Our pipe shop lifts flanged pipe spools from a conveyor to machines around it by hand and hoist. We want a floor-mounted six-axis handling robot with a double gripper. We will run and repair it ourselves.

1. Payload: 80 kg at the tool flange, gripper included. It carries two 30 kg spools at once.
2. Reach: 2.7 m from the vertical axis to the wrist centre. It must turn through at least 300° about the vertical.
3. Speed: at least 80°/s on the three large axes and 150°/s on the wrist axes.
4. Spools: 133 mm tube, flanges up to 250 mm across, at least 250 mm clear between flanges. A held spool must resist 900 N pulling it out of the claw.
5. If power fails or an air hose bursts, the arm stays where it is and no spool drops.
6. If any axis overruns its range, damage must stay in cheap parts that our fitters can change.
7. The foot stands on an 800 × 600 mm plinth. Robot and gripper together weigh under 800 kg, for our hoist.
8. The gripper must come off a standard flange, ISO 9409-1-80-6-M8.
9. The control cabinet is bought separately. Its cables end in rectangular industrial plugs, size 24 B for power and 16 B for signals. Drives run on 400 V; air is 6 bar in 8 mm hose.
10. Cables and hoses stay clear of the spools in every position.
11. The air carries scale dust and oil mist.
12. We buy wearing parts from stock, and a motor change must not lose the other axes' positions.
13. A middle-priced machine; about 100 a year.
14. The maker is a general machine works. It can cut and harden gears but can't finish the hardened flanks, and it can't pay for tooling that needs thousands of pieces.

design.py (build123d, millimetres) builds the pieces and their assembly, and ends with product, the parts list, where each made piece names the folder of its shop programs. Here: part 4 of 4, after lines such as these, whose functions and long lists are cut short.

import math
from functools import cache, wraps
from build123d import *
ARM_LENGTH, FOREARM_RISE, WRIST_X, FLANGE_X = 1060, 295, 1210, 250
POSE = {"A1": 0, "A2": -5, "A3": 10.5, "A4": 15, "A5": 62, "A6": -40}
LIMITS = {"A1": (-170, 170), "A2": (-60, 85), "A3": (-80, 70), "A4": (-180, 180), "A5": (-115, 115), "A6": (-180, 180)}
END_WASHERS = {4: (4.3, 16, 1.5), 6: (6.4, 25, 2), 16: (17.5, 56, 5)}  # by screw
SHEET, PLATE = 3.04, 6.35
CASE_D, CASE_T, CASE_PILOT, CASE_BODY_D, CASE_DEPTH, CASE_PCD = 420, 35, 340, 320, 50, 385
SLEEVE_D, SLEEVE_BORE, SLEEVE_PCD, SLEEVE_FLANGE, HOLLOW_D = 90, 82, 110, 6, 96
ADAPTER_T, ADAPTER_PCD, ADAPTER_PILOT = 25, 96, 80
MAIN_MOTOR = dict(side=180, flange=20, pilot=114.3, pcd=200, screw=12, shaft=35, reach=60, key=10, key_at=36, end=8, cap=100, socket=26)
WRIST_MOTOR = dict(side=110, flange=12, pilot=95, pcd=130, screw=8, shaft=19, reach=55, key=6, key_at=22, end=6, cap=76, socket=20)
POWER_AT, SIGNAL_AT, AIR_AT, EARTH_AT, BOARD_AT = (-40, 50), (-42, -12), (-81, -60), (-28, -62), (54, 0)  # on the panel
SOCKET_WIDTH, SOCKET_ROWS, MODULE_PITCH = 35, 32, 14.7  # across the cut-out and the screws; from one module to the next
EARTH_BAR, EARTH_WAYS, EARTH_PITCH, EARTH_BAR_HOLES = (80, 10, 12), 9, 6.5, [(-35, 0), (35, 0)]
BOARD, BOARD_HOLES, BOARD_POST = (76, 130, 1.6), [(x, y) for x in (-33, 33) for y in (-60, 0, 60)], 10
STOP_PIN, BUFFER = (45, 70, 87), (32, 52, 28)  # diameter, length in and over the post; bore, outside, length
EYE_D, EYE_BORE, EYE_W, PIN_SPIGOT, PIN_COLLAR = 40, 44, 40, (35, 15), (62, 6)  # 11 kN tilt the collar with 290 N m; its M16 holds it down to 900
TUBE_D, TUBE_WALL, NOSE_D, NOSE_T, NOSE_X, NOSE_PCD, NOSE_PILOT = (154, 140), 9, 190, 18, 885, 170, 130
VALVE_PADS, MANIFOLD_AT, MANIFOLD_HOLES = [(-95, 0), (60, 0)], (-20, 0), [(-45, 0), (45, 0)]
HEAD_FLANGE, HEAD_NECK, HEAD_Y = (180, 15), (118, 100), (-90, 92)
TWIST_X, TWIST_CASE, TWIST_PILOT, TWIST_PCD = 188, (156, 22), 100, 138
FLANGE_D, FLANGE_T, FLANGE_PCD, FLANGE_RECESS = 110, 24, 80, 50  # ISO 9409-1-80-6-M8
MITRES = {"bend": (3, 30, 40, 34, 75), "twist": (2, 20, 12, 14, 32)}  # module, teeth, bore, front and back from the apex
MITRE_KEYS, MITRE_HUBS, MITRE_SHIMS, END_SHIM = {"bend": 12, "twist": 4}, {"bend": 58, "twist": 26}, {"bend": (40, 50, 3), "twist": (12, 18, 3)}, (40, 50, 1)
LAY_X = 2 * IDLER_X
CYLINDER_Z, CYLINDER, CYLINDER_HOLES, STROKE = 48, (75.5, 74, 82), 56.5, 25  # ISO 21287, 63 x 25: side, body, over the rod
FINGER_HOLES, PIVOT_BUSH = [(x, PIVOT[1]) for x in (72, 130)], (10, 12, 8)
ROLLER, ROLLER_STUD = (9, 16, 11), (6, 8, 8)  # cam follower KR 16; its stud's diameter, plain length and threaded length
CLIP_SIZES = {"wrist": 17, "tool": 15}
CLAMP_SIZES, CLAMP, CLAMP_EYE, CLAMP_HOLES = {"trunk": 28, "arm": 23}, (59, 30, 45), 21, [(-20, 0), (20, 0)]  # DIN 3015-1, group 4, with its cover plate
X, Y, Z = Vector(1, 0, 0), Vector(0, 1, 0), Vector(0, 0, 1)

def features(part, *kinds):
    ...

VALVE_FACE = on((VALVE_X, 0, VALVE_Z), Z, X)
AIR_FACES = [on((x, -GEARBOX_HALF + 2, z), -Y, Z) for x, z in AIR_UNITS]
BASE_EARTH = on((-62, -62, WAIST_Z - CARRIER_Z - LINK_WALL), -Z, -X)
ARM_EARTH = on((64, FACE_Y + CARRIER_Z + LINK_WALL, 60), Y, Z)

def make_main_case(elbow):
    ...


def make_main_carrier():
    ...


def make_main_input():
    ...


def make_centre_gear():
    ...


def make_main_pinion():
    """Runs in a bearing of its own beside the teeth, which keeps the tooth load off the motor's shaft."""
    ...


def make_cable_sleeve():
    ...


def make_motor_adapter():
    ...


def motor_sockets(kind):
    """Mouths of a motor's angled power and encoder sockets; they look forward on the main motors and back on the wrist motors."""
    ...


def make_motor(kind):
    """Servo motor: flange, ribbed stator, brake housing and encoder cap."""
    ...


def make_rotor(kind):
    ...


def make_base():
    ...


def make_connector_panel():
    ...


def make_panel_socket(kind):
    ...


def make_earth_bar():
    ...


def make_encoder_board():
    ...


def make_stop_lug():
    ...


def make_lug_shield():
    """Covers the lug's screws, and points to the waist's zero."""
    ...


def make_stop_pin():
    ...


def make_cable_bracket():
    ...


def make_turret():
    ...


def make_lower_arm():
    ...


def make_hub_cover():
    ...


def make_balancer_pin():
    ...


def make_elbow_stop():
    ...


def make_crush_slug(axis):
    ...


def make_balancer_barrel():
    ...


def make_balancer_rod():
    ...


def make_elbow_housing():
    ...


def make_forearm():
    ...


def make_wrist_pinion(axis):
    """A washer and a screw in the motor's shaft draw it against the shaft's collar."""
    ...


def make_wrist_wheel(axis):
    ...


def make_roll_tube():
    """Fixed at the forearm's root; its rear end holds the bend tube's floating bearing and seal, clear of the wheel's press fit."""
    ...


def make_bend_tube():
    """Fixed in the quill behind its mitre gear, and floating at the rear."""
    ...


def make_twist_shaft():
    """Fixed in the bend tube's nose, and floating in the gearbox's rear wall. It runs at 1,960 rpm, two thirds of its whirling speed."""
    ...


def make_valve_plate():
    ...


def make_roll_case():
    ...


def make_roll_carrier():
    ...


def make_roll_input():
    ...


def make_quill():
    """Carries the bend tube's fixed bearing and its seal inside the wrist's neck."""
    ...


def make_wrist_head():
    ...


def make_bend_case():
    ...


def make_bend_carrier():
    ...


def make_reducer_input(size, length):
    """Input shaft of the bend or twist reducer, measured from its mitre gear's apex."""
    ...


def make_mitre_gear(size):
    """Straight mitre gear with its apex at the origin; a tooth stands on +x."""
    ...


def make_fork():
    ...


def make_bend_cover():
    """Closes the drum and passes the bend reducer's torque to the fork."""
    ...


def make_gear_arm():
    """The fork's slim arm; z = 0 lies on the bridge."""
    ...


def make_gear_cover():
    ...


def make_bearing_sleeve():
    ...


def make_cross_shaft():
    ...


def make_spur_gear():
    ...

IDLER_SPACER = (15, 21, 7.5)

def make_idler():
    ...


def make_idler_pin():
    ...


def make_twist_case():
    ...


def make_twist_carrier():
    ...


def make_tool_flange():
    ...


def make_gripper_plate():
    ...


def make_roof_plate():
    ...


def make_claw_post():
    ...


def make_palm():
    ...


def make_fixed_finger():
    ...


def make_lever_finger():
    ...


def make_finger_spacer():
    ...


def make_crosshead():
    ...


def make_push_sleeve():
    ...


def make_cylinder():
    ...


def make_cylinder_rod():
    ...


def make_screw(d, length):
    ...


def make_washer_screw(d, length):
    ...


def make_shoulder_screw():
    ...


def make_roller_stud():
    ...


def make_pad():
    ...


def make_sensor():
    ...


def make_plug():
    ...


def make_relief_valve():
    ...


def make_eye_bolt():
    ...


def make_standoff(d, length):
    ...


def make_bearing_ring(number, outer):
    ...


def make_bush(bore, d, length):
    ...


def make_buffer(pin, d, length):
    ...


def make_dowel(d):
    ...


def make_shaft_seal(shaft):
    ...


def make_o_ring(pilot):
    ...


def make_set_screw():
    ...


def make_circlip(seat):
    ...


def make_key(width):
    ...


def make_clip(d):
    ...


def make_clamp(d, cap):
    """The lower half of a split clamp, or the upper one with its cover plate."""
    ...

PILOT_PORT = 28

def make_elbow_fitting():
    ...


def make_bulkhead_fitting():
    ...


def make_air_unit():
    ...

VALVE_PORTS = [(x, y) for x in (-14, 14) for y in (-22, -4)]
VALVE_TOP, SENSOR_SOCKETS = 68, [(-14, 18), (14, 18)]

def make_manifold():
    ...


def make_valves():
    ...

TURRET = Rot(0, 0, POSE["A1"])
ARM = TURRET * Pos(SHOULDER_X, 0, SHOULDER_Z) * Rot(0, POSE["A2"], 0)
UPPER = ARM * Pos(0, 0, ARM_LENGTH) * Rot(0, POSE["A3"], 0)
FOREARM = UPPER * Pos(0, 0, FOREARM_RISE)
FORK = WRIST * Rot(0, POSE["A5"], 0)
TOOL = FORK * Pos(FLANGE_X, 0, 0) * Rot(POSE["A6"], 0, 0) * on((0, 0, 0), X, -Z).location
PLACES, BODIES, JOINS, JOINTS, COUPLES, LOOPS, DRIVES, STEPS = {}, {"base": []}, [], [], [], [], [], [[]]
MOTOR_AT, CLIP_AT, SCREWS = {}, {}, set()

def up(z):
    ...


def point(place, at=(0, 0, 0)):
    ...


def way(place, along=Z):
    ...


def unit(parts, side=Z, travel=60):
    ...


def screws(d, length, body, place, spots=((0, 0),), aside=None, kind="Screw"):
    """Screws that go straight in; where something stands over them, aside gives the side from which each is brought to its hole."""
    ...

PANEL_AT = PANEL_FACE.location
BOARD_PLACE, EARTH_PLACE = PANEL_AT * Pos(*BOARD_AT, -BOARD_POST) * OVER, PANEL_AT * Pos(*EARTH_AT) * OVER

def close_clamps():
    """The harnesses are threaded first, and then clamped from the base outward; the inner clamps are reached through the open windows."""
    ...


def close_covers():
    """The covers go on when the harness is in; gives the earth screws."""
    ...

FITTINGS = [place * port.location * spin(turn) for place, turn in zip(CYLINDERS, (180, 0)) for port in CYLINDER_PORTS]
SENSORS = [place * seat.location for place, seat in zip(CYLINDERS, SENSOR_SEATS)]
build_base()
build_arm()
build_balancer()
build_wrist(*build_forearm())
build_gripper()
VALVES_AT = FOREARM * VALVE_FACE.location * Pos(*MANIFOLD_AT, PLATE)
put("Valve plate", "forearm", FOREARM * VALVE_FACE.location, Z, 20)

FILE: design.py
screws(6, 16, "forearm", FOREARM * VALVE_FACE.location * up(PLATE), VALVE_PADS)
unit([("Valve manifold", "forearm", VALVES_AT), ("Valves", "forearm", VALVES_AT)], Z, 20)
LAID_AFTER = screws(4, 30, "forearm", VALVES_AT * up(24), MANIFOLD_HOLES)[-1]
close_clamps()
BASE_EARTH_SCREW, ARM_EARTH_SCREW = close_covers()

# N m rated and peak at the joint, and degrees a second. Rated is the motor's rated torque x ratio x 0.8 (A6: 0.75); the A3 drive is set lower than its motor gives.
# At these speeds the motors run at 3,330 (A1), 3,000 (A2), 2,930 (A3) and under 2,950 rpm. The balancer, which is not counted, takes 2,900 N m off A2 at full reach.
RATINGS = {"A1": (3000, 7500, 100), "A2": (5600, 11000, 90), "A3": (3800, 7500, 110), "A4": (480, 1100, 170), "A5": (480, 1100, 170), "A6": (310, 700, 250)}
# The wrist is a differential: the A5 shaft also turns with A4, and the A6 shaft with A4 and A5. Each drive names one of these, and the couples none
CARRIED_ROUND = {"A5": {"with": "A4"}, "A6": {"with": "A5"}}
DRIVES[:0] = [{"joint": axis, "by": MOTOR_AT[axis][0], "rated": rated, "peak": peak, "speed": speed, "brake": True, **CARRIED_ROUND.get(axis, {})} for axis, (rated, peak, speed) in RATINGS.items()]
JOINTS.sort(key=lambda joint: joint["name"] not in LIMITS)

# ================================================================ wiring
# The cabinet (left out) holds six servo drives, the brake relays, the 24 V supply and the stop circuit, which cuts the drives and drops the brakes.
# Rails: 3 x 400 V from each drive (11.2 A for A1, 18.4 A for A2, 15.6 A for A3, A4 to A6 4.5 A); 24 V from each brake relay (1.2 A, wrist 0.6 A), beside the motor's cores;
#   5 V, 0.9 A for the encoders, fused on the encoder board; 3.6 V from that board's cell keeps their turn counts; 24 V, 0.3 A and an IO-Link line for the valve terminal.
# The motors are fed by loose cores and the brakes by thin torsion cables, all in one sleeve and good for 365 degrees a metre.
# The power socket has a module for each motor: 40 A contacts for the phases of A1 to A3 and 10 A ones for their brakes, 16 A contacts for A4 to A6.
# Its frame's leading earth contact feeds the earth bar on the panel, from which each motor, the base and the lower arm have their own wire.
# Each encoder talks to its drive on a twisted RS-485 pair; the screen's drain wire goes to the motor's case and, over the board's posts, to the earthed panel.
# Air at 6 bar runs from the panel through two regulators to the valves. These stay as they are without current, a check valve on each cylinder
# keeps its claw shut if a hose bursts, and a sensor on each cylinder tells the terminal whether the claw is open or on a spool.
MOTOR_WIRES = {"A1": (11.2, 4), "A2": (18.4, 4), "A3": (15.6, 4), "A4": (4.5, 0.75), "A5": (4.5, 0.75), "A6": (4.5, 0.75)}  # amps, mm2
VALVE_NETS = ["TOOL_24V", "TOOL_CQ", "TOOL_0V"]
SIGNAL_NETS = ["+5V", "GND", *(f"{axis}_SDP" for axis in POSE), *VALVE_NETS[:2], "+5V", "GND", *(f"{axis}_SDN" for axis in POSE), VALVE_NETS[2], "SCREEN"]
COLOURS = ["white", "brown", "green", "yellow", "grey", "pink", "blue", "red", "black", "violet"]


def encoder_nets(axis):
    return ["+5V_ENC", "GND", f"{axis}_SDP", f"{axis}_SDN", "VBAT", "GND", "SCREEN"]


def end(copy, by, place, at=(0, 0, 0), out=Z, **more):
    return {"on": copy, "by": by, "at": point(place, at), "out": way(place, out), **more}


def led(place, *spots):
    return [point(place, at) for at in spots]


def breakout(place, at, along):
    return {"at": point(place, at), "along": way(place, Vector(along).normalized())}


def hose(d, start, stop):
    return {"kind": f"PU hose {d}x{d - 2} black", "d": d, "from": start, "to": stop}


def sleeved(*via):
    return {"via": list(via), "cover": "sleeve"}


def power_socket(modules, by, **rating):
    """Three of the socket's modules, that far from its middle."""
    return end("Connector panel-1", by, PANEL_AT * Pos(*POWER_AT), (modules * MODULE_PITCH, 0, PLATE - 8), -Z, drawn="Power socket-1", **rating)


def arm_harness():
    base, board = Location(), "Encoder board-1"
    ends = {"power": power_socket(1.5, "heavy-duty 21", amps=40, mm2=6), "wrist power": power_socket(-1.5, "heavy-duty 18", amps=16, mm2=4),
            "earth contact": end("Power socket-1", "ferrule", PANEL_AT * Pos(*POWER_AT), (-3.4 * MODULE_PITCH, -10, PLATE - 8), -Z),
            "earth bar": end("Earth bar-1", "ferrule", EARTH_PLACE, Z * EARTH_BAR[2], row=way(EARTH_PLACE, X), pitch=EARTH_PITCH),
            "base earth": end(BASE_EARTH_SCREW, "ring M6", BASE_EARTH.location, out=X + Z * 0.4, row=way(BASE_EARTH.location)),
            "arm earth": end(ARM_EARTH_SCREW, "ring M6", ARM * ARM_EARTH.location, out=X + Z * 0.4, row=way(ARM * ARM_EARTH.location)),
            "air in": end("Bulkhead fitting-1", "fitting", PANEL_AT, (*AIR_AT, PLATE - 20), -Z),
            "regulator": end("Air regulator-1", "fitting", UPPER * AIR_FACES[0].location, (-46, 0, 14), -X),
            "valve plug": end("Valve manifold-1", "M12 4", VALVES_AT, (-62, 16, 12), -X), "J7": {"board": board, "ref": "J7"}}
    cables = [hose(8, "air in", "regulator"),
              {"kind": "3x0.34 robot cable", "from": "J7", "to": "valve plug", "cores": [[net, str(k), pin, colour, 0.3] for k, net, pin, colour in zip((1, 2, 3), VALVE_NETS, "143", ("brown", "black", "blue"))]}]
    wires = [["PE", f"earth bar.{k}", f"{name}.1", "4 mm2 green-yellow flex"] for k, name in enumerate(("arm earth", "base earth", "earth contact"), len(POSE) + 1)]
    for n, (axis, (parts, kind, place)) in enumerate(MOTOR_AT.items()):
        (power, encoder), small, (amps, size) = motor_sockets(kind), kind == "wrist", MOTOR_WIRES[axis]
        ends[f"{axis} power"] = end(parts[0], "M17 7" if small else "M23 6", place * power.location, keyed="by its branch's length and label")
        ends[f"{axis} encoder"] = end(parts[0], "M12 8", place * encoder.location, keyed="by its branch's length and label")
        ends[f"J{n + 1}"] = {"board": board, "ref": f"J{n + 1}", "keyed": "by its label"}
        brake = 0.6 if small else 1.2
        socket, first = ("wrist power", 6 * (n - 3)) if small else ("power", 7 * n)
        wires += [[f"{axis}_{phase}", f"{socket}.{first + k}", f"{axis} power.{pin}", f"{size} mm2 {colour} PTFE flex 600 V", amps]
                  for k, phase, pin, colour in zip((1, 2, 3), "UVW", "126", ("black", "brown", "grey"))]
        wires.append(["PE", f"earth bar.{n + 1}", f"{axis} power.3", f"{size} mm2 green-yellow PTFE flex 600 V"])
        cables.append({"kind": "2x0.5 PTFE robot cable 600 V", "from": socket, "to": f"{axis} power",
                       "cores": [[f"{axis}_{net}", str(first + k), str(k), colour, brake] for k, net, colour in ((4, "BRAKE", "red"), (5, "BRAKE_0V", "blue"))]})
        cables.append({"kind": "7x0.14 screened twisted-pair robot cable", "from": f"J{n + 1}", "to": f"{axis} encoder",
                       "cores": [[net, str(k + 1), str(k + 1), COLOURS[k] + " 0.25 mm2" * (k < 2), 0.15 * (k < 2)] for k, net in enumerate(encoder_nets(axis))]})
    holds = {name: CLIP_AT[name] for name in ("base", "turret", "A2", "arm low", "arm high", "A3", "elbow")}
    holds |= {"shoulder": breakout(TURRET, (345, -255, 520), (0.65, 0.1, 0.75)), "riser": breakout(UPPER, (-160, -125, 340), (-0.1, 0.2, 1))}
    entry = [*led(base, (-160, 55, 144)), "base"]
    runs = [{"via": ["power", 290, *entry], "cover": "ties"}, {"via": ["wrist power", 290, *entry], "cover": "ties"}, {"via": ["earth bar", 300, *entry], "cover": "ties"},
            ["air in", 290, *entry], *([f"J{k}", 330, *entry] for k in range(1, 8)), ["earth contact", 190, *led(base, (-290, 75, 130)), "earth bar"], ["earth bar", 400, "base earth"],
            ["arm low", 220, *led(ARM, (15, 306, 160), (65, 295, 170), (72, 266, 110)), "arm earth"],
            sleeved("base", 860, *led(base, (-90, -90, 130), (-20, -90, 125), (5, -20, 175), (0, 0, 290), (3, 0, 490), (2, -45, 600)), "turret"),
            sleeved("turret", 430, *led(TURRET, (-25, -240, 625), (-65, -270, 560), (-105, -190, 545)), "A1 power"),
            ["turret", 355, *led(TURRET, (-50, -235, 630), (-120, -230, 600), (-142, -160, 610)), "A1 encoder"],
            sleeved("turret", 570, *led(TURRET, (5, -245, 590), (70, -255, 480), (200, -250, 440)), "shoulder"),
            sleeved("shoulder", 500, *led(TURRET, (400, -215, 620), (435, -120, 675), (520, -100, 640)), "A2 power"),
            ["shoulder", 465, *led(TURRET, (420, -230, 630), (510, -170, 660), (575, -170, 590)), "A2 encoder"],
            sleeved("shoulder", 315, *led(TURRET, (395, -190, 600), (403, -90, 605)), "A2"),
            sleeved("A2", 425, *led(ARM, (0, 190, 0), (0, 280, 30)), "arm low"),
            sleeved("arm low", 885, "arm high"),
            sleeved("arm high", 430, *led(ARM, (0, 280, ARM_LENGTH - 30), (0, 190, ARM_LENGTH)), "A3"),
            sleeved("A3", 196, "A3 power"), ["A3", 252, "A3 encoder"],
            ["A3", 420, *led(UPPER, (30, -110, -30), (130, -145, -95), (225, -138, -110)), "regulator"],
            sleeved("A3", 190, *led(UPPER, (5, -80, 35)), "elbow"),
            ["elbow", 680, *led(UPPER, (70, -150, 190), (230, -165, 320), (335, -110, 440), (355, -20, 425)), "valve plug"],
            sleeved("elbow", 360, *led(UPPER, (-30, -135, 175), (-120, -160, 200), (-110, -142, 262)), "A6 power"),
            ["elbow", 335, *led(UPPER, (-30, -150, 165), (-110, -190, 190), (-120, -150, 230)), "A6 encoder"],
            sleeved("elbow", 320, *led(UPPER, (-30, -115, 185), (-135, -125, 240)), "riser"),
            sleeved("riser", 380, *led(UPPER, (-160, -60, 470), (-120, 50, 490)), "A4 power"), ["riser", 335, *led(UPPER, (-170, -70, 450), (-140, 20, 470)), "A4 encoder"],
            sleeved("riser", 260, *led(UPPER, (-150, -95, 450), (-90, -55, 470)), "A5 power"), ["riser", 210, *led(UPPER, (-145, -100, 435)), "A5 encoder"]]
    return {"name": "Arm", "after": LAID_AFTER, "ends": ends, "holds": holds, "runs": runs, "cables": cables, "wires": wires}


def panel_harness():
    ends = {"J8": {"board": "Encoder board-1", "ref": "J8"},
            "signal": end("Connector panel-1", "heavy-duty 40", PANEL_AT, (*SIGNAL_AT, PLATE - 8), -Z, drawn="Signal socket-1", amps=10)}
    cable = {"kind": "20x0.14 screened twisted-pair cable", "from": "J8", "to": "signal", "cores": [[net, str(k + 1), str(k + 1), COLOURS[k % 10], 0.45] for k, net in enumerate(SIGNAL_NETS)]}
    return {"name": "Panel", "after": "Encoder board-1", "ends": ends, "runs": [["J8", 330, *led(Location(), (-200, 0, 90)), "signal"]], "cables": [cable]}


def air_harnesses():
    low, high = (UPPER * face.location for face in AIR_FACES)
    links = {"Regulator link": (end("Air regulator-1", "fitting", low, (46, 0, 14), X), [24], end("Air regulator-2", "fitting", high, (-46, 0, 14), -X)),
             "Valve supply": (end("Air regulator-2", "fitting", high, (46, 0, 14), X), [440, *led(UPPER, (265, -145, 290), (350, -110, 385))], end("Valve manifold-1", "fitting", VALVES_AT, (-64, -16, 12), -X))}
    ends, runs = {}, []
    for k, ((x, y), fitting, loop, tail) in enumerate(zip(VALVE_PORTS, FITTINGS, (400, 430, 425, 460), (125, 110, 165, 140)), 1):
        ends |= {f"port {k}": end("Valves-1", "fitting", VALVES_AT, (x, y, VALVE_TOP)), f"claw port {k}": end(f"{'Check valve' if k % 2 else 'Elbow fitting'}-{(k + 1) // 2}", "fitting", fitting, (20, 0, 14), X)}
        runs += [[f"port {k}", loop, *led(VALVES_AT, (x + 45, y - 10, 190 + y), (x + 110, y - 35, 130), (x + 55, -62, 62)), "valves"], ["tool", tail, f"claw port {k}"]]
    cables = [hose(6, f"port {k}", f"claw port {k}") for k in range(1, 5)]
    for k, ((x, y), sensor, loop, tail) in enumerate(zip(SENSOR_SOCKETS, SENSORS, (430, 450), (115, 150)), 1):
        ends |= {f"input {k}": end("Valves-1", "M8 4", VALVES_AT, (x, y, VALVE_TOP), keyed="by its label"), f"sensor {k}": end(f"Cylinder sensor-{k}", "lead", sensor, (0, 0, 5))}
        runs += [[f"input {k}", loop, *led(VALVES_AT, (x + 45, y - 20, 190), (x + 115, y - 50, 130), (x + 55, -62, 62)), "valves"], ["tool", tail, f"sensor {k}"]]
        cables.append({"kind": "4x0.08 robot cable", "d": 2.9, "from": f"sensor {k}", "to": f"input {k}", "amps": 0.02})
    runs += [sleeved("valves", 930, *led(UPPER, (330, -135, 410), (200, -175, 300), (90, -185, 160), (40, -175, 0), (35, -160, -125), (100, -135, -170)), "shelf"),
             sleeved("shelf", 545, *led(UPPER, (320, -135, -15)), "forearm"),
             # each wrist axis has a short loop of its own, which serves its whole range and hangs above the claws
             sleeved("forearm", 600, *led(FOREARM, (810, -190, -110)), "neck"), sleeved("neck", 600, *led(FORK, (140, -20, -110)), "fork"), sleeved("fork", 540, *led(FORK, (220, -220, -20)), "tool")]
    return [*({"name": name, "ends": {"in": a, "out": b}, "runs": [["in", *lead, "out"]], "cables": [hose(8, "in", "out")]} for name, (a, lead, b) in links.items()),
            {"name": "Gripper hoses", "after": LAID_AFTER, "ends": ends, "holds": {name: CLIP_AT[name] for name in ("valves", "shelf", "forearm", "neck", "fork", "tool")}, "runs": runs, "cables": cables},
            *({"name": f"Pilot hose {k}", "runs": [["in", 100, "out"]], "cables": [hose(4, "in", "out")],
               "ends": {"in": end(f"Elbow fitting-{k}", "fitting", FITTINGS[2 * k - 1], Z * PILOT_PORT), "out": end(f"Check valve-{k}", "fitting", FITTINGS[2 * k - 2], Z * PILOT_PORT)}} for k in (1, 2))]


HARNESSES = [arm_harness(), panel_harness(), *air_harnesses()]


# ================================================================ parts list
SILVER, BLACK, STEEL, DARK = "#c6c6ca paint", "#1b1b1d paint", "steel", "blackened steel"
# The A356 castings are solution-treated and aged to T6 between casting and milling, for which their process sheets have no step
# Screws are class 12.9, torqued as 8.8 in aluminium, and set with threadlocker, which also seals those that break into a grease room
# The forearm's root, the quill, the wrist head, the bend cover and the gear arm with its cover are closed with flange sealant, which is not drawn
# Reducers, motors, mitre gears and the balancer have the sizes of their class, not of one maker's type
CAST, IRON, ALLOY, MILD, TOUGH, CASE = "aluminium A356", "ductile iron", "aluminium 6061-T6", "mild steel S235", "alloy steel 42CrMo4", "case-hardening steel 16MnCr5"
SOFT = "aluminium 1050-H14"  # flows at 110 to 130 MPa


def made(name, material, finish):
    return {name: {"folder": name.lower().replace(" ", "_"), "material": material, "finish": finish}}


def bought(name, part, sold_as, material, finish, grams, **more):
    threads = [{"male": f["male"], "d": f["d"], "pitch": f["pitch"], "from": list(f["plane"].from_local_coords((x, y, 0))), "to": list(f["plane"].from_local_coords((x, y, -f["depth"])))}
               for f in features(part, "thread") for x, y in f["spots"]]
    return {name: {"bought": sold_as, "material": material, "finish": finish, "grams": grams, "threads": threads, **more}}


MAIN_REDUCER = "hollow cycloidal reducer 40:1, 420 flange, 96 bore, with main bearings and seal"
ELBOW_REDUCER = "hollow cycloidal reducer 32:1, 420 flange with two 16 mm dowel holes for a stop, 96 bore, with main bearings and seal"
ROLL_REDUCER = "hollow cycloidal reducer 67:1, 205 case, with crossed roller bearing, seal and M10x1 grease inlet"
BEND_REDUCER = "cycloidal reducer 67:1, 176 case, with main bearings and seal"
TWIST_REDUCER = "cycloidal reducer 47:1, 156 case, four M10 output threads on a 75 circle, with main bearings and seal"
WAIST_SERVO = "AC servo motor 180 flange 400 V 4 kW 19 N m 11.2 A, 2000 rpm rated and 3500 at most, 24 V brake, absolute encoder"
ARM_SERVO = "AC servo motor 180 flange 400 V 5.5 kW 35 N m 18.4 A, 1500 rpm rated and 3000 at most, 24 V brake, absolute encoder"
WRIST_SERVO = "AC servo motor 110 flange 400 V 1.8 kW 6 N m 4.5 A, 3000 rpm, 24 V brake, absolute encoder"
BALANCER = "hydropneumatic balancer cylinder 45 x 340 with 1 l nitrogen accumulator at 80 bar"
AIR_CYLINDER = "double-acting pneumatic cylinder ISO 21287, bore 63, stroke 25, supplied with a two-point magnetic sensor, 24 V 20 mA, clamped in its groove"
POWER_SOCKET = "heavy-duty bulkhead connector, size 24 B, frame with leading earth contact, three modules of 3 x 40 A and 4 x 10 A 830 V, three of 6 x 16 A 500 V"
VALVE_TERMINAL = "IO-Link valve terminal, two bistable 5/2 solenoid valves 24 V 2 W, pressure sensor, two M8 inputs, M12 socket"
MITRE_GEARS = {size: f"mitre gear module {module}, {teeth} teeth, hardened and lapped, bore {bore} H7 with a keyway {MITRE_KEYS[size]} wide" for size, (module, teeth, bore, *_) in MITRES.items()}
SPLIT_CLAMPS = {size: f"split cable clamp DIN 3015-1, group 4, elastomer-lined bore {bore}, with steel cover plate" for size, bore in CLAMP_SIZES.items()}
CAM_FOLLOWER = "cam follower KR 16 PP, needle roller on an M6 stud"


def placed(name, part):
    return [place * part for place in PLACES[name]]


if __name__ == "__main__":
    assembly = Compound(children=[
        *placed("Base", make_base()),  # Base
        *placed("Turret", make_turret()),  # Turret
        *placed("Lower arm", make_lower_arm()),  # Lower arm
        *placed("Elbow housing", make_elbow_housing()),  # Elbow housing
        *placed("Forearm", make_forearm()),  # Forearm
        *placed("Wrist head", make_wrist_head()),  # Wrist head
        *placed("Fork", make_fork()),  # Fork
        *placed("Gear arm", make_gear_arm()),  # Gear arm
        *placed("Gear cover", make_gear_cover()),  # Gear cover
        *placed("Bend cover", make_bend_cover()),  # Bend cover
        *placed("Tool flange", make_tool_flange()),  # Tool flange
        *placed("Motor adapter", make_motor_adapter()),  # Motor adapter
        *placed("Main pinion", make_main_pinion()),  # Main pinion
        *placed("Centre gear", make_centre_gear()),  # Centre gear
        *placed("Cable sleeve", make_cable_sleeve()),  # Cable sleeve
        *placed("Hub cover", make_hub_cover()),  # Hub cover
        *placed("Balancer pin", make_balancer_pin()),  # Balancer pin
        *placed("Stop lug", make_stop_lug()),  # Stop lug
        *placed("Lug shield", make_lug_shield()),  # Lug shield
        *placed("Stop pin", make_stop_pin()),  # Stop pin
        *placed("A2 crush slug", make_crush_slug("A2")),  # A2 crush slug
        *placed("Elbow stop", make_elbow_stop()),  # Elbow stop
        *placed("A3 crush slug", make_crush_slug("A3")),  # A3 crush slug
        *placed("Connector panel", make_connector_panel()),  # Connector panel
        *placed("Base cable bracket", make_cable_bracket()),  # Base cable bracket
        *placed("Encoder board", make_encoder_board()),  # Encoder board
        *placed("A4 pinion", make_wrist_pinion("A4")),  # A4 pinion
        *placed("A5 pinion", make_wrist_pinion("A5")),  # A5 pinion
        *placed("A6 pinion", make_wrist_pinion("A6")),  # A6 pinion
        *placed("A4 wheel", make_wrist_wheel("A4")),  # A4 wheel
        *placed("A5 wheel", make_wrist_wheel("A5")),  # A5 wheel
        *placed("A6 wheel", make_wrist_wheel("A6")),  # A6 wheel
        *placed("Roll tube", make_roll_tube()),  # Roll tube
        *placed("Bend tube", make_bend_tube()),  # Bend tube
        *placed("Twist shaft", make_twist_shaft()),  # Twist shaft
        *placed("Quill", make_quill()),  # Quill
        *placed("Bearing sleeve", make_bearing_sleeve()),  # Bearing sleeve
        *placed("Cross shaft", make_cross_shaft()),  # Cross shaft
        *placed("Spur gear", make_spur_gear()),  # Spur gear
        *placed("Idler", make_idler()),  # Idler
        *placed("Idler pin", make_idler_pin()),  # Idler pin
        *placed("Valve plate", make_valve_plate()),  # Valve plate
        *placed("Gripper plate", make_gripper_plate()),  # Gripper plate
        *placed("Roof plate", make_roof_plate()),  # Roof plate
        *placed("Claw post", make_claw_post()),  # Claw post
        *placed("Palm", make_palm()),  # Palm
        *placed("Fixed finger", make_fixed_finger()),  # Fixed finger
        *placed("Lever finger", make_lever_finger()),  # Lever finger
        *placed("Finger spacer", make_finger_spacer()),  # Finger spacer
        *placed("Crosshead", make_crosshead()),  # Crosshead
        *placed("Push sleeve", make_push_sleeve()),  # Push sleeve
        *placed("Main reducer case", make_main_case(False)),  # Main reducer case
        *placed("Main reducer carrier", make_main_carrier()),  # Main reducer carrier
        *placed("Main reducer input", make_main_input()),  # Main reducer input
        *placed("Elbow reducer case", make_main_case(True)),  # Elbow reducer case
        *placed("Elbow reducer carrier", make_main_carrier()),  # Elbow reducer carrier
        *placed("Elbow reducer input", make_main_input()),  # Elbow reducer input
        *placed("Roll reducer case", make_roll_case()),  # Roll reducer case
        *placed("Roll reducer carrier", make_roll_carrier()),  # Roll reducer carrier
        *placed("Roll reducer input", make_roll_input()),  # Roll reducer input
        *placed("Bend reducer case", make_bend_case()),  # Bend reducer case
        *placed("Bend reducer carrier", make_bend_carrier()),  # Bend reducer carrier
        *placed("Bend reducer input", make_reducer_input("bend", 45 - HEAD_Y[0])),  # Bend reducer input
        *placed("Twist reducer case", make_twist_case()),  # Twist reducer case
        *placed("Twist reducer carrier", make_twist_carrier()),  # Twist reducer carrier
        *placed("Twist reducer input", make_reducer_input("twist", 25 + TWIST_X - LAY_X)),  # Twist reducer input
        *placed("Waist motor", make_motor("waist")),  # Waist motor
        *placed("Waist motor rotor", make_rotor("waist")),  # Waist motor rotor
        *placed("Arm motor", make_motor("arm")),  # Arm motor
        *placed("Arm motor rotor", make_rotor("arm")),  # Arm motor rotor
        *placed("Wrist motor", make_motor("wrist")),  # Wrist motor
        *placed("Wrist motor rotor", make_rotor("wrist")),  # Wrist motor rotor
        *placed("Bend mitre gear", make_mitre_gear("bend")),  # Bend mitre gear
        *placed("Twist mitre gear", make_mitre_gear("twist")),  # Twist mitre gear
        *placed("Balancer cylinder", make_balancer_barrel()),  # Balancer cylinder
        *placed("Balancer rod", make_balancer_rod()),  # Balancer rod
        *placed("Balancer bush", make_bush(EYE_D, EYE_BORE, EYE_W)),  # Balancer bush
        *placed("Claw cylinder", make_cylinder()),  # Claw cylinder
        *placed("Claw cylinder rod", make_cylinder_rod()),  # Claw cylinder rod
        *placed("Valve manifold", make_manifold()),  # Valve manifold
        *placed("Valves", make_valves()),  # Valves
        *placed("Air regulator", make_air_unit()),  # Air regulator
        *placed("Elbow fitting", make_elbow_fitting()),  # Elbow fitting
        *placed("Check valve", make_elbow_fitting()),  # Check valve
        *placed("Cylinder sensor", make_sensor()),  # Cylinder sensor
        *placed("Bulkhead fitting", make_bulkhead_fitting()),  # Bulkhead fitting
        *placed("Power socket", make_panel_socket("power")),  # Power socket
        *placed("Signal socket", make_panel_socket("signal")),  # Signal socket
        *placed("Earth bar", make_earth_bar()),  # Earth bar
        *placed("Shaft seal", make_shaft_seal(SLEEVE_D)),  # Shaft seal
        *placed("Shaft seal 58", make_shaft_seal(58)),  # Shaft seal 58
        *placed("Shaft seal 55", make_shaft_seal(55)),  # Shaft seal 55
        *placed("Shaft seal 45", make_shaft_seal(45)),  # Shaft seal 45
        *placed("Shaft seal 40", make_shaft_seal(40)),  # Shaft seal 40
        *placed("Shaft seal 35", make_shaft_seal(35)),  # Shaft seal 35
        *placed("Shaft seal 18", make_shaft_seal(18)),  # Shaft seal 18
        *placed("Stop buffer", make_buffer(*BUFFER)),  # Stop buffer
        *placed("End washer M4", make_bush(*END_WASHERS[4])),  # End washer M4
        *placed("End washer M6", make_bush(*END_WASHERS[6])),  # End washer M6
        *placed("End washer M16", make_bush(*END_WASHERS[16])),  # End washer M16
        *placed("Bend shims", make_bush(*MITRE_SHIMS["bend"])),  # Bend shims
        *placed("Twist shims", make_bush(*MITRE_SHIMS["twist"])),  # Twist shims
        *placed("End shim", make_bush(*END_SHIM)),  # End shim
        *placed("Idler spacer", make_bush(*IDLER_SPACER)),  # Idler spacer
        *placed("Grease plug", make_plug()),  # Grease plug
        *placed("Relief valve", make_relief_valve()),  # Relief valve
        *placed("Eye bolt", make_eye_bolt()),  # Eye bolt
        *placed("Shoulder screw", make_shoulder_screw()),  # Shoulder screw
        *placed("Pivot bush", make_bush(*PIVOT_BUSH)),  # Pivot bush
        *placed("Cam follower stud", make_roller_stud()),  # Cam follower stud
        *placed("Cam follower roller", make_bush(*ROLLER)),  # Cam follower roller
        *placed("Finger pad", make_pad()),  # Finger pad
        *placed("Circlip", make_circlip(32)),  # Circlip
        *placed("Circlip 12", make_circlip(12)),  # Circlip 12
        *placed("Circlip 40", make_circlip(40)),  # Circlip 40
        *placed("Circlip 55", make_circlip(55)),  # Circlip 55
        *placed("Circlip 62", make_circlip(62)),  # Circlip 62
        *placed("Circlip 90", make_circlip(90)),  # Circlip 90
        *placed("Dowel", make_dowel(8)),  # Dowel
        *placed("Dowel 6", make_dowel(6)),  # Dowel 6
        *placed("Dowel 10", make_dowel(10)),  # Dowel 10
        *placed("Dowel 16", make_dowel(16)),  # Dowel 16
        *placed("Standoff M3x10", make_standoff(3, BOARD_POST)),  # Standoff M3x10
        *placed("Standoff M6x50", make_standoff(6, 50)),  # Standoff M6x50
        *placed("Standoff M6x100", make_standoff(6, 100)),  # Standoff M6x100
        *placed("Cable clamp 28", make_clamp(CLAMP_SIZES["trunk"], False)),  # Cable clamp 28
        *placed("Cable clamp 28 cap", make_clamp(CLAMP_SIZES["trunk"], True)),  # Cable clamp 28 cap
        *placed("Cable clamp 23", make_clamp(CLAMP_SIZES["arm"], False)),  # Cable clamp 23
        *placed("Cable clamp 23 cap", make_clamp(CLAMP_SIZES["arm"], True)),  # Cable clamp 23 cap
        *placed("Cable clip 17", make_clip(CLIP_SIZES["wrist"])),  # Cable clip 17
        *placed("Cable clip 15", make_clip(CLIP_SIZES["tool"])),  # Cable clip 15
        *placed("O-ring 335x3", make_o_ring(CASE_PILOT)),  # O-ring 335x3
        *placed("O-ring 127x2", make_o_ring(NOSE_PILOT)),  # O-ring 127x2
        *placed("O-ring 97x2", make_o_ring(TWIST_PILOT)),  # O-ring 97x2
        *placed("O-ring 87x2", make_o_ring(SLEEVE_D)),  # O-ring 87x2
        *placed("O-ring 124x3", make_o_ring(MAIN_MOTOR["pilot"])),  # O-ring 124x3
        *placed("O-ring 113x3", make_o_ring(ADAPTER_PILOT)),  # O-ring 113x3
        *placed("O-ring 100x3", make_o_ring(WRIST_MOTOR["pilot"])),  # O-ring 100x3
        *placed("Set screw", make_set_screw()),  # Set screw
        *placed("Washer screw M8x35", make_washer_screw(8, 35)),  # Washer screw M8x35
        *placed("Washer screw M10x40", make_washer_screw(10, 40)),  # Washer screw M10x40
        *placed("Washer screw M16x50", make_washer_screw(16, 50)),  # Washer screw M16x50
        *placed("Key 4", make_key(4)),  # Key 4
        *placed("Key 5", make_key(5)),  # Key 5
        *placed("Key 6", make_key(6)),  # Key 6
        *placed("Key 10", make_key(10)),  # Key 10
        *placed("Key 12", make_key(12)),  # Key 12
        *placed("Key 16", make_key(16)),  # Key 16
        *placed("Bearing 6822 inner ring", make_bearing_ring("6822", False)),  # Bearing 6822 inner ring
        *placed("Bearing 6822 outer ring", make_bearing_ring("6822", True)),  # Bearing 6822 outer ring
        *placed("Bearing 6011 inner ring", make_bearing_ring("6011", False)),  # Bearing 6011 inner ring
        *placed("Bearing 6011 outer ring", make_bearing_ring("6011", True)),  # Bearing 6011 outer ring
        *placed("Bearing 6009 inner ring", make_bearing_ring("6009", False)),  # Bearing 6009 inner ring
        *placed("Bearing 6009 outer ring", make_bearing_ring("6009", True)),  # Bearing 6009 outer ring
        *placed("Bearing 6908 inner ring", make_bearing_ring("6908", False)),  # Bearing 6908 inner ring
        *placed("Bearing 6908 outer ring", make_bearing_ring("6908", True)),  # Bearing 6908 outer ring
        *placed("Bearing 6807 inner ring", make_bearing_ring("6807", False)),  # Bearing 6807 inner ring
        *placed("Bearing 6807 outer ring", make_bearing_ring("6807", True)),  # Bearing 6807 outer ring
        *placed("Bearing 6001 inner ring", make_bearing_ring("6001", False)),  # Bearing 6001 inner ring
        *placed("Bearing 6001 outer ring", make_bearing_ring("6001", True)),  # Bearing 6001 outer ring
        *placed("Bearing 6909 inner ring", make_bearing_ring("6909", False)),  # Bearing 6909 inner ring
        *placed("Bearing 6909 outer ring", make_bearing_ring("6909", True)),  # Bearing 6909 outer ring
        *placed("Bearing 6002 inner ring", make_bearing_ring("6002", False)),  # Bearing 6002 inner ring
        *placed("Bearing 6002 outer ring", make_bearing_ring("6002", True)),  # Bearing 6002 outer ring
        *placed("Screw M3x6", make_screw(3, 6)),  # Screw M3x6
        *placed("Screw M4x10", make_screw(4, 10)),  # Screw M4x10
        *placed("Screw M4x12", make_screw(4, 12)),  # Screw M4x12
        *placed("Screw M4x20", make_screw(4, 20)),  # Screw M4x20
        *placed("Screw M4x30", make_screw(4, 30)),  # Screw M4x30
        *placed("Screw M5x12", make_screw(5, 12)),  # Screw M5x12
        *placed("Screw M5x16", make_screw(5, 16)),  # Screw M5x16
        *placed("Screw M5x35", make_screw(5, 35)),  # Screw M5x35
        *placed("Screw M6x10", make_screw(6, 10)),  # Screw M6x10
        *placed("Screw M6x16", make_screw(6, 16)),  # Screw M6x16
        *placed("Screw M6x20", make_screw(6, 20)),  # Screw M6x20
        *placed("Screw M6x25", make_screw(6, 25)),  # Screw M6x25
        *placed("Screw M6x30", make_screw(6, 30)),  # Screw M6x30
        *placed("Screw M6x35", make_screw(6, 35)),  # Screw M6x35
        *placed("Screw M6x50", make_screw(6, 50)),  # Screw M6x50
        *placed("Screw M6x55", make_screw(6, 55)),  # Screw M6x55
        *placed("Screw M6x60", make_screw(6, 60)),  # Screw M6x60
        *placed("Screw M8x20", make_screw(8, 20)),  # Screw M8x20
        *placed("Screw M8x25", make_screw(8, 25)),  # Screw M8x25
        *placed("Screw M8x30", make_screw(8, 30)),  # Screw M8x30
        *placed("Screw M8x45", make_screw(8, 45)),  # Screw M8x45
        *placed("Screw M8x50", make_screw(8, 50)),  # Screw M8x50
        *placed("Screw M8x65", make_screw(8, 65)),  # Screw M8x65
        *placed("Screw M10x30", make_screw(10, 30)),  # Screw M10x30
        *placed("Screw M10x55", make_screw(10, 55)),  # Screw M10x55
        *placed("Screw M12x40", make_screw(12, 40)),  # Screw M12x40
        *placed("Screw M12x60", make_screw(12, 60)),  # Screw M12x60
        *placed("Screw M12x110", make_screw(12, 110)),  # Screw M12x110
        *placed("Screw M16x70", make_screw(16, 70)),  # Screw M16x70
        *placed("Screw M16x100", make_screw(16, 100)),  # Screw M16x100
    ])

    product = {
        "name": "Six-axis robot arm with double gripper",
        "yearly": 100,
        "pieces": {
            **made("Base", IRON, BLACK),
            **made("Turret", CAST, SILVER),
            **made("Lower arm", CAST, SILVER),
            **made("Elbow housing", CAST, SILVER),
            **made("Forearm", CAST, SILVER),
            **made("Wrist head", IRON, SILVER),
            **made("Fork", CAST, SILVER),
            **made("Gear arm", ALLOY, SILVER),
            **made("Gear cover", ALLOY, SILVER),
            **made("Bend cover", ALLOY, SILVER),
            **made("Tool flange", TOUGH, DARK),
            **made("Motor adapter", ALLOY, "aluminium"),
            **made("Main pinion", CASE, STEEL),
            **made("Centre gear", CASE, STEEL),
            **made("Cable sleeve", TOUGH, DARK),
            **made("Hub cover", ALLOY, SILVER),
            **made("Balancer pin", TOUGH, STEEL),
            **made("Stop lug", TOUGH, SILVER),
            **made("Lug shield", ALLOY, SILVER),
            **made("Stop pin", MILD, DARK),
            **made("A2 crush slug", SOFT, "aluminium"),
            **made("Elbow stop", TOUGH, SILVER),

            **made("A3 crush slug", SOFT, "aluminium"),
            **made("Connector panel", MILD, BLACK),
            **made("Base cable bracket", MILD, "zinc steel"),
            **made("Encoder board", "FR4", "#1e6b3a plastic"),
            **made("A4 pinion", CASE, STEEL),
            **made("A5 pinion", CASE, STEEL),
            **made("A6 pinion", CASE, STEEL),
            **made("A4 wheel", CASE, STEEL),
            **made("A5 wheel", CASE, STEEL),
            **made("A6 wheel", CASE, STEEL),
            **made("Roll tube", TOUGH, STEEL),
            **made("Bend tube", TOUGH, STEEL),
            **made("Twist shaft", TOUGH, STEEL),
            **made("Quill", ALLOY, "aluminium"),
            **made("Bearing sleeve", TOUGH, STEEL),
            **made("Cross shaft", TOUGH, STEEL),
            **made("Spur gear", CASE, STEEL),
            **made("Idler", CASE, STEEL),
            **made("Idler pin", TOUGH, STEEL),
            **made("Valve plate", MILD, "zinc steel"),
            **made("Gripper plate", MILD, DARK),
            **made("Roof plate", MILD, DARK),
            **made("Claw post", MILD, DARK),
            **made("Palm", MILD, DARK),
            **made("Fixed finger", MILD, DARK),
            **made("Lever finger", TOUGH, DARK),
            **made("Finger spacer", MILD, DARK),
            **made("Crosshead", MILD, DARK),
            **made("Push sleeve", MILD, DARK),
            **bought("Main reducer case", make_main_case(False), MAIN_REDUCER, STEEL, "#6f6c68 paint", 22000),
            **bought("Main reducer carrier", make_main_carrier(), MAIN_REDUCER, STEEL, DARK, 27000),
            **bought("Main reducer input", make_main_input(), MAIN_REDUCER, STEEL, STEEL, 3000),
            **bought("Elbow reducer case", make_main_case(True), ELBOW_REDUCER, STEEL, "#6f6c68 paint", 22000),
            **bought("Elbow reducer carrier", make_main_carrier(), ELBOW_REDUCER, STEEL, DARK, 27000),
            **bought("Elbow reducer input", make_main_input(), ELBOW_REDUCER, STEEL, STEEL, 3000),
            **bought("Roll reducer case", make_roll_case(), ROLL_REDUCER, STEEL, SILVER, 6000),
            **bought("Roll reducer carrier", make_roll_carrier(), ROLL_REDUCER, STEEL, DARK, 4500),
            **bought("Roll reducer input", make_roll_input(), ROLL_REDUCER, STEEL, STEEL, 850),
            **bought("Bend reducer case", make_bend_case(), BEND_REDUCER, STEEL, DARK, 3700),
            **bought("Bend reducer carrier", make_bend_carrier(), BEND_REDUCER, STEEL, STEEL, 4900),
            **bought("Bend reducer input", make_reducer_input("bend", 45 - HEAD_Y[0]), BEND_REDUCER, STEEL, STEEL, 700),
            **bought("Twist reducer case", make_twist_case(), TWIST_REDUCER, STEEL, "#6f6c68 paint", 2600),
            **bought("Twist reducer carrier", make_twist_carrier(), TWIST_REDUCER, STEEL, STEEL, 1800),
            **bought("Twist reducer input", make_reducer_input("twist", 25 + TWIST_X - LAY_X), TWIST_REDUCER, STEEL, STEEL, 130),
            **bought("Waist motor", make_motor("waist"), WAIST_SERVO, STEEL, BLACK, 15000),
            **bought("Waist motor rotor", make_rotor("waist"), WAIST_SERVO, STEEL, STEEL, 5000),
            **bought("Arm motor", make_motor("arm"), ARM_SERVO, STEEL, BLACK, 20500),
            **bought("Arm motor rotor", make_rotor("arm"), ARM_SERVO, STEEL, STEEL, 7500),
            **bought("Wrist motor", make_motor("wrist"), WRIST_SERVO, STEEL, BLACK, 6000),
            **bought("Wrist motor rotor", make_rotor("wrist"), WRIST_SERVO, STEEL, STEEL, 2000),
            **bought("Bend mitre gear", make_mitre_gear("bend"), MITRE_GEARS["bend"], STEEL, STEEL, 620),
            **bought("Twist mitre gear", make_mitre_gear("twist"), MITRE_GEARS["twist"], STEEL, STEEL, 100),
            **bought("Balancer cylinder", make_balancer_barrel(), BALANCER, STEEL, BLACK, 13000),
            **bought("Balancer rod", make_balancer_rod(), BALANCER, STEEL, "chrome", 3000),
            **bought("Balancer bush", make_bush(EYE_D, EYE_BORE, EYE_W), "wrapped bush 40 x 44 x 40, steel-backed bronze and PTFE", STEEL, STEEL, 78),
            **bought("Claw cylinder", make_cylinder(), AIR_CYLINDER, "aluminium", "#77726c paint", 807),
            **bought("Claw cylinder rod", make_cylinder_rod(), AIR_CYLINDER, STEEL, "stainless steel", 98),
            **bought("Valve manifold", make_manifold(), VALVE_TERMINAL, "aluminium", "aluminium", 330),
            **bought("Valves", make_valves(), VALVE_TERMINAL, "aluminium", "black plastic", 380),
            **bought("Air regulator", make_air_unit(), "air pressure regulator with gauge and lockable exhaust valve, 8 mm push-in", "aluminium", "#333338 plastic", 320),
            **bought("Elbow fitting", make_elbow_fitting(), "one-way flow control elbow G1/8, 6 mm push-in with a 4 mm branch", "brass", "black plastic", 22),
            **bought("Check valve", make_elbow_fitting(), "pilot-operated check valve with flow control G1/8, 6 mm push-in, 4 mm pilot", "brass", "black plastic", 26),
            **bought("Cylinder sensor", make_sensor(), AIR_CYLINDER, "PA6", "black plastic", 2),
            **bought("Bulkhead fitting", make_bulkhead_fitting(), "push-in bulkhead fitting M16x1, 8 mm", "brass", "nickel", 35),
            **bought("Power socket", make_panel_socket("power"), POWER_SOCKET, "aluminium", "aluminium", 340),
            **bought("Signal socket", make_panel_socket("signal"), "heavy-duty bulkhead connector, size 16 B, 40 crimp contacts 10 A 250 V", "aluminium", "aluminium", 230),
            **bought("Earth bar", make_earth_bar(), f"brass earth terminal bar, {EARTH_WAYS} screw ways for 0.75 to 10 mm2", "brass", "brass", 68),
            **bought("Shaft seal", make_shaft_seal(SLEEVE_D), "rotary shaft seal 90 x 110 x 12, type A, nbr", "rubber", "black rubber", 83),
            **bought("Shaft seal 58", make_shaft_seal(58), "rotary shaft seal 58 x 80 x 8, type A, nbr", "rubber", "black rubber", 33),
            **bought("Shaft seal 55", make_shaft_seal(55), "rotary shaft seal 55 x 90 x 8, type A, nbr", "rubber", "black rubber", 50),
            **bought("Shaft seal 45", make_shaft_seal(45), "rotary shaft seal 45 x 62 x 7, type A, nbr", "rubber", "black rubber", 19),
            **bought("Shaft seal 40", make_shaft_seal(40), "rotary shaft seal 40 x 55 x 7, type A, nbr", "rubber", "black rubber", 15),
            **bought("Shaft seal 35", make_shaft_seal(35), "rotary shaft seal 35 x 47 x 7, type A, nbr", "rubber", "black rubber", 11),
            **bought("Shaft seal 18", make_shaft_seal(18), "rotary shaft seal 18 x 26 x 6, type A, nbr", "rubber", "black rubber", 4),
            **bought("Stop buffer", make_buffer(*BUFFER), "polyurethane buffer sleeve 31 x 52 x 28, 92 Shore A", "rubber", "black rubber", 44),
            **bought("End washer M4", make_bush(*END_WASHERS[4]), "hardened washer 4.3 x 16 x 1.5", STEEL, DARK, 2),
            **bought("End washer M6", make_bush(*END_WASHERS[6]), "hardened washer 6.4 x 25 x 2", STEEL, DARK, 7),
            **bought("End washer M16", make_bush(*END_WASHERS[16]), "large washer ISO 7094 17.5 x 56 x 5", STEEL, DARK, 87),
            **bought("Bend shims", make_bush(*MITRE_SHIMS["bend"]), "set of shim rings DIN 988 40 x 50, 3 thick", STEEL, STEEL, 17),
            **bought("Twist shims", make_bush(*MITRE_SHIMS["twist"]), "set of shim rings DIN 988 12 x 18, 3 thick", STEEL, STEEL, 3),
            **bought("End shim", make_bush(*END_SHIM), "shim ring DIN 988 40 x 50 x 1", STEEL, STEEL, 6),
            **bought("Idler spacer", make_bush(*IDLER_SPACER), "five support rings DIN 988 15 x 21 x 1.5", STEEL, STEEL, 10),
            **bought("Grease plug", make_plug(), "screw plug DIN908 M10x1, steel, hexagon socket 5, with captive seal", STEEL, DARK, 7),
            **bought("Relief valve", make_relief_valve(), "grease relief vent M10x1, 0.3 bar, hexagon 14", STEEL, DARK, 16),
            **bought("Eye bolt", make_eye_bolt(), "lifting eye bolt DIN 580 M8", STEEL, "zinc steel", 52),
            **bought("Shoulder screw", make_shoulder_screw(), "shoulder screw ISO 7379 10 x 10, M8", STEEL, DARK, 21),
            **bought("Pivot bush", make_bush(*PIVOT_BUSH), "wrapped bush 10 x 12 x 8, steel-backed bronze and PTFE", STEEL, STEEL, 2),
            **bought("Cam follower stud", make_roller_stud(), CAM_FOLLOWER, STEEL, DARK, 9),
            **bought("Cam follower roller", make_bush(*ROLLER), CAM_FOLLOWER, STEEL, STEEL, 10),
            **bought("Finger pad", make_pad(), "polyurethane pad 20 x 9 x 5, 90 Shore A", "rubber", "black rubber", 1),
            **bought("Circlip", make_circlip(32), "bore circlip DIN 472 32 x 1.2, groove 33.7 x 1.3", "spring steel", DARK, 2, flexible=True),
            **bought("Circlip 12", make_circlip(12), "shaft circlip DIN 471 12 x 1, groove 11.5 x 1.1", "spring steel", DARK, 0.5, flexible=True),
            **bought("Circlip 40", make_circlip(40), "shaft circlip DIN 471 40 x 1.75, groove 37.5 x 1.85", "spring steel", DARK, 6, flexible=True),
            **bought("Circlip 55", make_circlip(55), "shaft circlip DIN 471 55 x 2, groove 52 x 2.15", "spring steel", DARK, 12, flexible=True),
            **bought("Circlip 62", make_circlip(62), "bore circlip DIN 472 62 x 2, groove 65 x 2.15", "spring steel", DARK, 12, flexible=True),
            **bought("Circlip 90", make_circlip(90), "bore circlip DIN 472 90 x 3, groove 93.5 x 3.15", "spring steel", DARK, 36, flexible=True),
            **bought("Dowel", make_dowel(8), "ISO2338 8x16", STEEL, STEEL, 6),
            **bought("Dowel 6", make_dowel(6), "ISO2338 6x12", STEEL, STEEL, 3),
            **bought("Dowel 10", make_dowel(10), "ISO2338 10x24", STEEL, STEEL, 15),
            **bought("Dowel 16", make_dowel(16), "hardened dowel pin ISO 8734 16 m6 x 40", STEEL, STEEL, 63),
            **bought("Standoff M3x10", make_standoff(3, BOARD_POST), "hexagon standoff M3 x 10, male and female", "brass", "nickel", 2),
            **bought("Standoff M6x50", make_standoff(6, 50), "hexagon standoff M6 x 50, male and female", STEEL, "zinc steel", 33),
            **bought("Standoff M6x100", make_standoff(6, 100), "hexagon standoff M6 x 100, male and female", STEEL, "zinc steel", 67),
            **bought("Cable clamp 28", make_clamp(CLAMP_SIZES["trunk"], False), SPLIT_CLAMPS["trunk"], "PA6", "black plastic", 20),
            **bought("Cable clamp 28 cap", make_clamp(CLAMP_SIZES["trunk"], True), SPLIT_CLAMPS["trunk"], "PA6", "black plastic", 55),
            **bought("Cable clamp 23", make_clamp(CLAMP_SIZES["arm"], False), SPLIT_CLAMPS["arm"], "PA6", "black plastic", 20),
            **bought("Cable clamp 23 cap", make_clamp(CLAMP_SIZES["arm"], True), SPLIT_CLAMPS["arm"], "PA6", "black plastic", 55),
            **bought("Cable clip 17", make_clip(CLIP_SIZES["wrist"]), "cable clamp DIN 3016 with rubber liner, 17 x 15, for M6", STEEL, "black rubber", 14),
            **bought("Cable clip 15", make_clip(CLIP_SIZES["tool"]), "cable clamp DIN 3016 with rubber liner, 15 x 15, for M6", STEEL, "black rubber", 13),
            "O-ring 335x3": {"bought": "ORING 335x3"},
            "O-ring 127x2": {"bought": "ORING 127x2"},
            "O-ring 97x2": {"bought": "ORING 97x2"},
            "O-ring 87x2": {"bought": "ORING 87x2"},
            "O-ring 124x3": {"bought": "ORING 124x3"},
            "O-ring 113x3": {"bought": "ORING 113x3"},
            "O-ring 100x3": {"bought": "ORING 100x3"},
            "Set screw": {"bought": "ISO4026 M8x16"},
            **bought("Washer screw M8x35", make_washer_screw(8, 35), "socket cap screw M8 x 35 with captive hardened washer, ISO 10644", STEEL, "zinc steel", 21),
            **bought("Washer screw M10x40", make_washer_screw(10, 40), "socket cap screw M10 x 40 with captive hardened washer, ISO 10644", STEEL, DARK, 40),
            **bought("Washer screw M16x50", make_washer_screw(16, 50), "socket cap screw M16 x 50 with captive hardened washer", STEEL, DARK, 130),
            **bought("Key 4", make_key(4), "parallel key DIN 6885 A 4 x 4 x 16", STEEL, STEEL, 2),
            **bought("Key 5", make_key(5), "parallel key DIN 6885 A 5 x 5 x 16", STEEL, STEEL, 3),
            **bought("Key 6", make_key(6), "parallel key DIN 6885 A 6 x 6 x 20", STEEL, STEEL, 5),
            **bought("Key 10", make_key(10), "parallel key DIN 6885 A 10 x 8 x 32", STEEL, STEEL, 19),
            **bought("Key 12", make_key(12), "parallel key DIN 6885 A 12 x 8 x 28", STEEL, STEEL, 19),
            **bought("Key 16", make_key(16), "low parallel key DIN 6885-3 A 16 x 7 x 45", STEEL, STEEL, 37),
            **bought("Bearing 6822 inner ring", make_bearing_ring("6822", False), "ball bearing 6822-2RS", STEEL, STEEL, 175),
            **bought("Bearing 6822 outer ring", make_bearing_ring("6822", True), "ball bearing 6822-2RS", STEEL, STEEL, 325),
            **bought("Bearing 6011 inner ring", make_bearing_ring("6011", False), "ball bearing 6011-2RS", STEEL, STEEL, 135),
            **bought("Bearing 6011 outer ring", make_bearing_ring("6011", True), "ball bearing 6011-2RS", STEEL, STEEL, 250),
            **bought("Bearing 6009 inner ring", make_bearing_ring("6009", False), "ball bearing 6009-2RS", STEEL, STEEL, 84),
            **bought("Bearing 6009 outer ring", make_bearing_ring("6009", True), "ball bearing 6009-2RS", STEEL, STEEL, 156),
            **bought("Bearing 6908 inner ring", make_bearing_ring("6908", False), "ball bearing 6908-2RS", STEEL, STEEL, 39),
            **bought("Bearing 6908 outer ring", make_bearing_ring("6908", True), "ball bearing 6908-2RS", STEEL, STEEL, 71),
            **bought("Bearing 6807 inner ring", make_bearing_ring("6807", False), "ball bearing 6807-2RS", STEEL, STEEL, 10),
            **bought("Bearing 6807 outer ring", make_bearing_ring("6807", True), "ball bearing 6807-2RS", STEEL, STEEL, 19),
            **bought("Bearing 6001 inner ring", make_bearing_ring("6001", False), "ball bearing 6001-2RS", STEEL, STEEL, 7),
            **bought("Bearing 6001 outer ring", make_bearing_ring("6001", True), "ball bearing 6001-2RS", STEEL, STEEL, 14),
            **bought("Bearing 6909 inner ring", make_bearing_ring("6909", False), "ball bearing 6909-2RS", STEEL, STEEL, 46),
            **bought("Bearing 6909 outer ring", make_bearing_ring("6909", True), "ball bearing 6909-2RS", STEEL, STEEL, 84),
            **bought("Bearing 6002 inner ring", make_bearing_ring("6002", False), "ball bearing 6002-2RS", STEEL, STEEL, 10),
            **bought("Bearing 6002 outer ring", make_bearing_ring("6002", True), "ball bearing 6002-2RS", STEEL, STEEL, 20),
            **{f"Screw M{d}x{length}": {"bought": f"ISO4762 M{d}x{length}", "finish": "zinc steel" if d == 12 or (d, length) == (8, 25) else DARK} for d, length in SCREWS},
        },
        "bodies": BODIES, "joins": JOINS, "joints": JOINTS, "couples": COUPLES, "loops": LOOPS, "drives": DRIVES,
        "order": STEPS[0], "harnesses": HARNESSES,
        "tools": [{"on": "Tool flange-1", "at": point(TOOL, (0, 0, 195)), "payload_kg": 80}],  # the centre of the gripper with two spools
        "carries": [{"on": ["Tool flange-1"], "newtons": 785}],
        "stands": False, "mounted": ["Base-1"],
        "show": [{"move": dict(zip([*POSE, "claw 1", "claw 2"], values)), "seconds": seconds} for *values, seconds in (
            (0, 22, 6, -12, -6, 40, 0, 0, 1.2),
            (0, 22, 6, -12, -6, 40, STROKE, 0, 0.4),
            (20, 10, 0, -12, -16, -135, STROKE, 0, 1),
            (20, 22, 6, -12, -6, -135, STROKE, 0, 0.5),
            (20, 22, 6, -12, -6, -135, STROKE, STROKE, 0.4),
            (-90, -16, 36, 40, -52, 60, STROKE, STROKE, 1.6),
            (0, 0, 0, 0, 0, 0, 0, 0, 1.4))],
        "spec": {"volts": 400, "mates": [["Tool flange-1", f"PCD {FLANGE_PCD}"]],
                 "grams": 620000},
    }
